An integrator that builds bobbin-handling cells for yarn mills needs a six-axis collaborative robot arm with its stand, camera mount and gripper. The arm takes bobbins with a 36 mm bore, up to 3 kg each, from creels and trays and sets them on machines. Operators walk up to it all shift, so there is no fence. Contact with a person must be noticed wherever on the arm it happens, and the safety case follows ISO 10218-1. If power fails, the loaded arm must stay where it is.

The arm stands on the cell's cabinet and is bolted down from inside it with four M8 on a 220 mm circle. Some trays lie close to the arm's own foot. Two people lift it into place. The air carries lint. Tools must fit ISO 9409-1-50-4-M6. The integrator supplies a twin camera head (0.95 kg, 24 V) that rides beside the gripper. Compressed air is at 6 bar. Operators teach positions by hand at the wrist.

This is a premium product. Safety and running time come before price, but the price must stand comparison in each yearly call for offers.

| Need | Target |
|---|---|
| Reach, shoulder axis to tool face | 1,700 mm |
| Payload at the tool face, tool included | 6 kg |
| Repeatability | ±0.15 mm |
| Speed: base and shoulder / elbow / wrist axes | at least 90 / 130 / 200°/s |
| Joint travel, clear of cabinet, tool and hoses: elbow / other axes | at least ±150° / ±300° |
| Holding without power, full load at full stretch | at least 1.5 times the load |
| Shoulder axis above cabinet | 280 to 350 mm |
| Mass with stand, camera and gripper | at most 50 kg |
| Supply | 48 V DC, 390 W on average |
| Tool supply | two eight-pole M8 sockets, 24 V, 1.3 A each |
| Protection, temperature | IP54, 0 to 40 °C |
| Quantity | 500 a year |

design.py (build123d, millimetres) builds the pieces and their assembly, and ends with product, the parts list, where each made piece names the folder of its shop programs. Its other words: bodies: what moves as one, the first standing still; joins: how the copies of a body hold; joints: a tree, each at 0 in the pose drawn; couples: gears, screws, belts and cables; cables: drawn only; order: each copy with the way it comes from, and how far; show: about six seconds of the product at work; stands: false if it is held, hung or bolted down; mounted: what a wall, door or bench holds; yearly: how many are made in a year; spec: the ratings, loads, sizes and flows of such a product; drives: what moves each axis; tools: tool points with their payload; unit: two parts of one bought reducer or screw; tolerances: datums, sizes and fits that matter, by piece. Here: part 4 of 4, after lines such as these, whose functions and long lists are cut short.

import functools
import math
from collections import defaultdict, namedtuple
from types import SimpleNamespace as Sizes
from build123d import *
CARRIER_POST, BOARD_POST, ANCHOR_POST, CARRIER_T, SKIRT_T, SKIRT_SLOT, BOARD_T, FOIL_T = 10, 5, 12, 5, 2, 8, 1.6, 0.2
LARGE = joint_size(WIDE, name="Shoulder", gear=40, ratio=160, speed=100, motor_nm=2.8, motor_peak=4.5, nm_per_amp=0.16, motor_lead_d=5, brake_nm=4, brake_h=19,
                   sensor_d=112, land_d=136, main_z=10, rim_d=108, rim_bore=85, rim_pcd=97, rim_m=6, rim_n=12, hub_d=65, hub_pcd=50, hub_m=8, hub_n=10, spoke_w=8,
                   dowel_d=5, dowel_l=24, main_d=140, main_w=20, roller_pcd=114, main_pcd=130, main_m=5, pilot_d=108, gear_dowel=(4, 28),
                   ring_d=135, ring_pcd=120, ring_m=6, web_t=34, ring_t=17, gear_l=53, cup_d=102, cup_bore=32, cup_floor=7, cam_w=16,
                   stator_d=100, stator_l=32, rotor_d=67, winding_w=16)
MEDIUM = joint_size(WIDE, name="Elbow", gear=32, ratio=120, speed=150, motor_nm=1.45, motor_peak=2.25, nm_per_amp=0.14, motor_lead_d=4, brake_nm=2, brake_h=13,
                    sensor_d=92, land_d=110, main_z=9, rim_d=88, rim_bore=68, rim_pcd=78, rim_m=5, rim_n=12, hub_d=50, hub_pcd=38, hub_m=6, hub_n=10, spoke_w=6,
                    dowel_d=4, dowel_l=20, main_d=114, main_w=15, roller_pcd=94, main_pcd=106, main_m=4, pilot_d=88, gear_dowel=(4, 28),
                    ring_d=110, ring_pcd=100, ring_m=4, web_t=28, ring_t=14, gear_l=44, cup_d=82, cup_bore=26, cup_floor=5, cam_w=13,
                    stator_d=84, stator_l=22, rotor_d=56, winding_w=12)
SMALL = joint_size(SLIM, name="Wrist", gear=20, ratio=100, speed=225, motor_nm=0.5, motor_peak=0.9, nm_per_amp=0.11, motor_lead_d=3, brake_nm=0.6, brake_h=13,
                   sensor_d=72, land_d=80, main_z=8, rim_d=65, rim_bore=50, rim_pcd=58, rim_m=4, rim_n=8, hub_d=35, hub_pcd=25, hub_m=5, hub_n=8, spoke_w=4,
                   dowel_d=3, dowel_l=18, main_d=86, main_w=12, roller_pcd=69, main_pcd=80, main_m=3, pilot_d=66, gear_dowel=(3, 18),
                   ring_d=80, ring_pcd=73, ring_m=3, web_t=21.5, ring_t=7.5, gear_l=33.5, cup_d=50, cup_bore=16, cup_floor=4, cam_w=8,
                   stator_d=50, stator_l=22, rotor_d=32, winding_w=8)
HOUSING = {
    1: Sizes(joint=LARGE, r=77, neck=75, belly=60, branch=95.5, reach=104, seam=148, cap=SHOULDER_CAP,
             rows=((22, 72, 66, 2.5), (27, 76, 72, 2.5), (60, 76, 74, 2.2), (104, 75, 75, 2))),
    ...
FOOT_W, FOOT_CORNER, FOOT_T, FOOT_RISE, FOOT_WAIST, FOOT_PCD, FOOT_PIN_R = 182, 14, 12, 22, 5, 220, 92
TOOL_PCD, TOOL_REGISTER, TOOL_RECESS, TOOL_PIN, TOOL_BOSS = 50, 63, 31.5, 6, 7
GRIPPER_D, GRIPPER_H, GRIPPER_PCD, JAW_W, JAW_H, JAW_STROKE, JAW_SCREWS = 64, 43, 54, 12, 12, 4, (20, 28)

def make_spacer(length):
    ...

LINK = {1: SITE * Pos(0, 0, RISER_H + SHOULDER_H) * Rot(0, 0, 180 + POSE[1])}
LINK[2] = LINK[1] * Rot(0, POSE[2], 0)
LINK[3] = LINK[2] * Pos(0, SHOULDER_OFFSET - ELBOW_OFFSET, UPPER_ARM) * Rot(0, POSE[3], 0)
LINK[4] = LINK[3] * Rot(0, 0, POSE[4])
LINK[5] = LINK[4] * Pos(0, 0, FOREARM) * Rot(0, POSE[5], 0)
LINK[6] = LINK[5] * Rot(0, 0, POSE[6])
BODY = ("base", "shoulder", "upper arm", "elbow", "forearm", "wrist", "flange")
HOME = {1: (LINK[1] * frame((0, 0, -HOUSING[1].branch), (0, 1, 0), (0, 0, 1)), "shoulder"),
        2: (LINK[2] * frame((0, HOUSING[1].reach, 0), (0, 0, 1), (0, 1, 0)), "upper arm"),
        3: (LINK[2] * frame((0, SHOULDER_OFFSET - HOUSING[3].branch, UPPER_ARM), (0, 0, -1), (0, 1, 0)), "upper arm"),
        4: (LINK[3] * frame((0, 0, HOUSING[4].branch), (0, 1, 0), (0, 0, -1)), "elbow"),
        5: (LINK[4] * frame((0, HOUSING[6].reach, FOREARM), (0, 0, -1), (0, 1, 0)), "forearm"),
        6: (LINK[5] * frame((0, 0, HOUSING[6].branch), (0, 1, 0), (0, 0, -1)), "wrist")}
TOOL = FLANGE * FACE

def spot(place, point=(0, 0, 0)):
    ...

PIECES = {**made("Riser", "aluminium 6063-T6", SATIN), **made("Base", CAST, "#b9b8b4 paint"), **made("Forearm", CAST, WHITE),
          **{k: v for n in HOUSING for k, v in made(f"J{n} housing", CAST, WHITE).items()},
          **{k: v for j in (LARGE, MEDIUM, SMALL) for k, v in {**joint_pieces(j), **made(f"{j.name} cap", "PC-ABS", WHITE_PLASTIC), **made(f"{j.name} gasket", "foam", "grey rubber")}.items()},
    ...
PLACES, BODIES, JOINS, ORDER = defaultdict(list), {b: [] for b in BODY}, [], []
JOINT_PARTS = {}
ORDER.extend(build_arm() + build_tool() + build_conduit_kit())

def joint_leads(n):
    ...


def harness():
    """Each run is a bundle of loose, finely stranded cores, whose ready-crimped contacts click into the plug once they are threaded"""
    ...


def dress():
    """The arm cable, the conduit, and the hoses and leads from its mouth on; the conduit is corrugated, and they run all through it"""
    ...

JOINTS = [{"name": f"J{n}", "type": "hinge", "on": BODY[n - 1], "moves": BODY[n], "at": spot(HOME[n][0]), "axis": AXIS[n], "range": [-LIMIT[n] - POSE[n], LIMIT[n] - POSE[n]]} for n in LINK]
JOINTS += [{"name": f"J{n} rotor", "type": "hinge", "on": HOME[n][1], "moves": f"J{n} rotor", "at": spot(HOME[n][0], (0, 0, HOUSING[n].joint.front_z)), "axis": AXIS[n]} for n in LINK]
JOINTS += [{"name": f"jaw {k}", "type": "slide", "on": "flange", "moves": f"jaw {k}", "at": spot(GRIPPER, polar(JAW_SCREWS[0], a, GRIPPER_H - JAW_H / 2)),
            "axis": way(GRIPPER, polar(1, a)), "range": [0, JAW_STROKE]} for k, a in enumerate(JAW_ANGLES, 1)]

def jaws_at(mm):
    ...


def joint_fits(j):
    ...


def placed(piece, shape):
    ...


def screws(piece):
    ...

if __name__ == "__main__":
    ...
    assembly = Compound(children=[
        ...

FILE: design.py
        *placed("Spacer M3x10", make_spacer(CARRIER_POST)),  # Spacer M3x10
        *placed("Spacer M3x12", make_spacer(ANCHOR_POST)),  # Spacer M3x12
        *placed("Spacer M3x5", make_spacer(BOARD_POST)),  # Spacer M3x5
        *screws("Tapping screw 2.2x6.5"),  # Tapping screw 2.2x6.5
    ])

# Motor rail: 48 V, 8 A as a rule; the controller plans every move within 40 A and fuses it so (J2 and J3 lifting at rated torque and full speed take 31 A).
#   Base socket (40 A) -> J1 -> J2 -> J3 on six 8.5 A poles and 0.75 mm2 cores each way -> 20 A slow fuse on the elbow's board -> J4 -> J5 -> J6 on three each way (22 A with all three at peak).
# Control rail: 48 V, 2.6 A, fused at 4 A, on a pair of its own to every board. It stays up in a stop, and encoders, torque sensors, bus, tool and the brakes' feed with it.
# Those two fuses, the braking resistor and the stop button are the controller's; the button opens the motor rail and both torque-off lines
# The base socket also earths the base. The harness carries both rails, the bus pair and the two torque-off lines; its last run, to the tool board, only control rail and bus.
# Each drive board: three-phase bridge -> motor lead -> stator (rated and peak: 17.5 and 28 A at J1 and J2, 10.4 and 16 A at J3, 4.5 and 8.2 A at the wrist; 36 V of back EMF at top speed);
#   control rail -> 0.375 A fuse -> upper switch -> brake lead -> brake -> lower switch (0.2 A to lift, pulsed down to 2.4 W to hold); its own converters -> encoder lead and torque sensor's lead.
# Torque is watched in two channels, each with its own supply, bridge, converter, cores, microcontroller and bus transceiver; both check the two encoders against each other.
# Each torque-off line holds its own switch in the gate drivers' supply, and each microcontroller can open one of the two; any of the four drops the bridge and the brake's upper switch.
# Without drive power: while two teaching keys or the pendant's enabling switch are held, both microcontrollers together lift the brake of an axis that is pushed by hand,
#   and let it fall above 5 degrees a second. Motor rail and torque-off lines stay open.
# Tool board: 24 V, 3 A from its own converter -> an electronic fuse (1.5 A for good, limited at 1.8 A) and three current-limited outputs for each tool socket; it drives the lamp strip and reads the key board.
# Camera (24 V) and gripper (6 bar) are fed through the conduit from the cabinet, which holds the valve
product = {
    "name": "Six-axis collaborative robot arm",
    "yearly": 500,
    "pieces": PIECES,
    "bodies": BODIES,
    "joins": JOINS,
    "joints": JOINTS,
    "couples": [{"follows": f"J{n} rotor", "drive": f"J{n}", "ratio": HOUSING[n].joint.ratio * (1 if HOME[n][1] == BODY[n] else -1), "between": [p.cam, p.cup], "unit": True}
                for n, p in sorted(JOINT_PARTS.items())],
    # the brakes hold the stretched, fully loaded arm twice over at J2 and J3, and five times at the wrist; the gears are rated 382, 178 and 52 N m, and 841, 459 and 107 at peak
    "drives": [{"joint": f"J{n}", "by": [p.stator, p.rotor], "rated": HOUSING[n].joint.rated, "peak": HOUSING[n].joint.peak, "speed": HOUSING[n].joint.speed, "brake": True}
               for n, p in sorted(JOINT_PARTS.items())]
              + [{"joint": f"jaw {k}", "by": ["Gripper-1", f"Gripper jaw-{k}"], "rated": 200, "peak": 200, "speed": 100} for k in (1, 2, 3)],  # one piston and its wedge move the three jaws together
    "tools": [{"on": "Tool flange-1", "at": spot(TOOL), "payload_kg": 6}],  # camera, bracket and gripper are part of these 6 kg
    "cables": harness() + [lead for n in HOUSING for lead in joint_leads(n)] + dress(),
    "order": ORDER,  # leads are threaded and plugged joint by joint before the caps go on
    "show": [{"move": {"J1": -15, "J2": 30, "J3": -14, "J5": -16, "J6": 25}, "seconds": 1.4},
             {"move": jaws_at(JAW_STROKE), "seconds": 0.4},
             {"move": {"J1": 0, "J2": 8, "J3": -22, "J5": 14, "J6": 0}, "seconds": 1},
             {"move": {"J1": 35, "J2": 28, "J3": -38, "J4": 30, "J5": -35, "J6": -30}, "seconds": 1.5},
             {"move": jaws_at(0), "seconds": 0.4},
             {"move": {f"J{n}": 0 for n in LINK}, "seconds": 1.5}],
    "tolerances": {**joint_fits(LARGE), **joint_fits(MEDIUM), **joint_fits(SMALL), "together": [["Output flange", "Tool flange"]]},
    "stands": False,
    "mounted": ["Riser-1", "Cable entry-1"],  # both on the cabinet's top, which closes the riser
    "spec": {"grams": 44400, "volts": 48, "watts": 390, "ip": 54, "mates": [["Tool flange-1", f"PCD {TOOL_PCD}"], ["Base-1", f"PCD {FOOT_PCD}"]]},
}
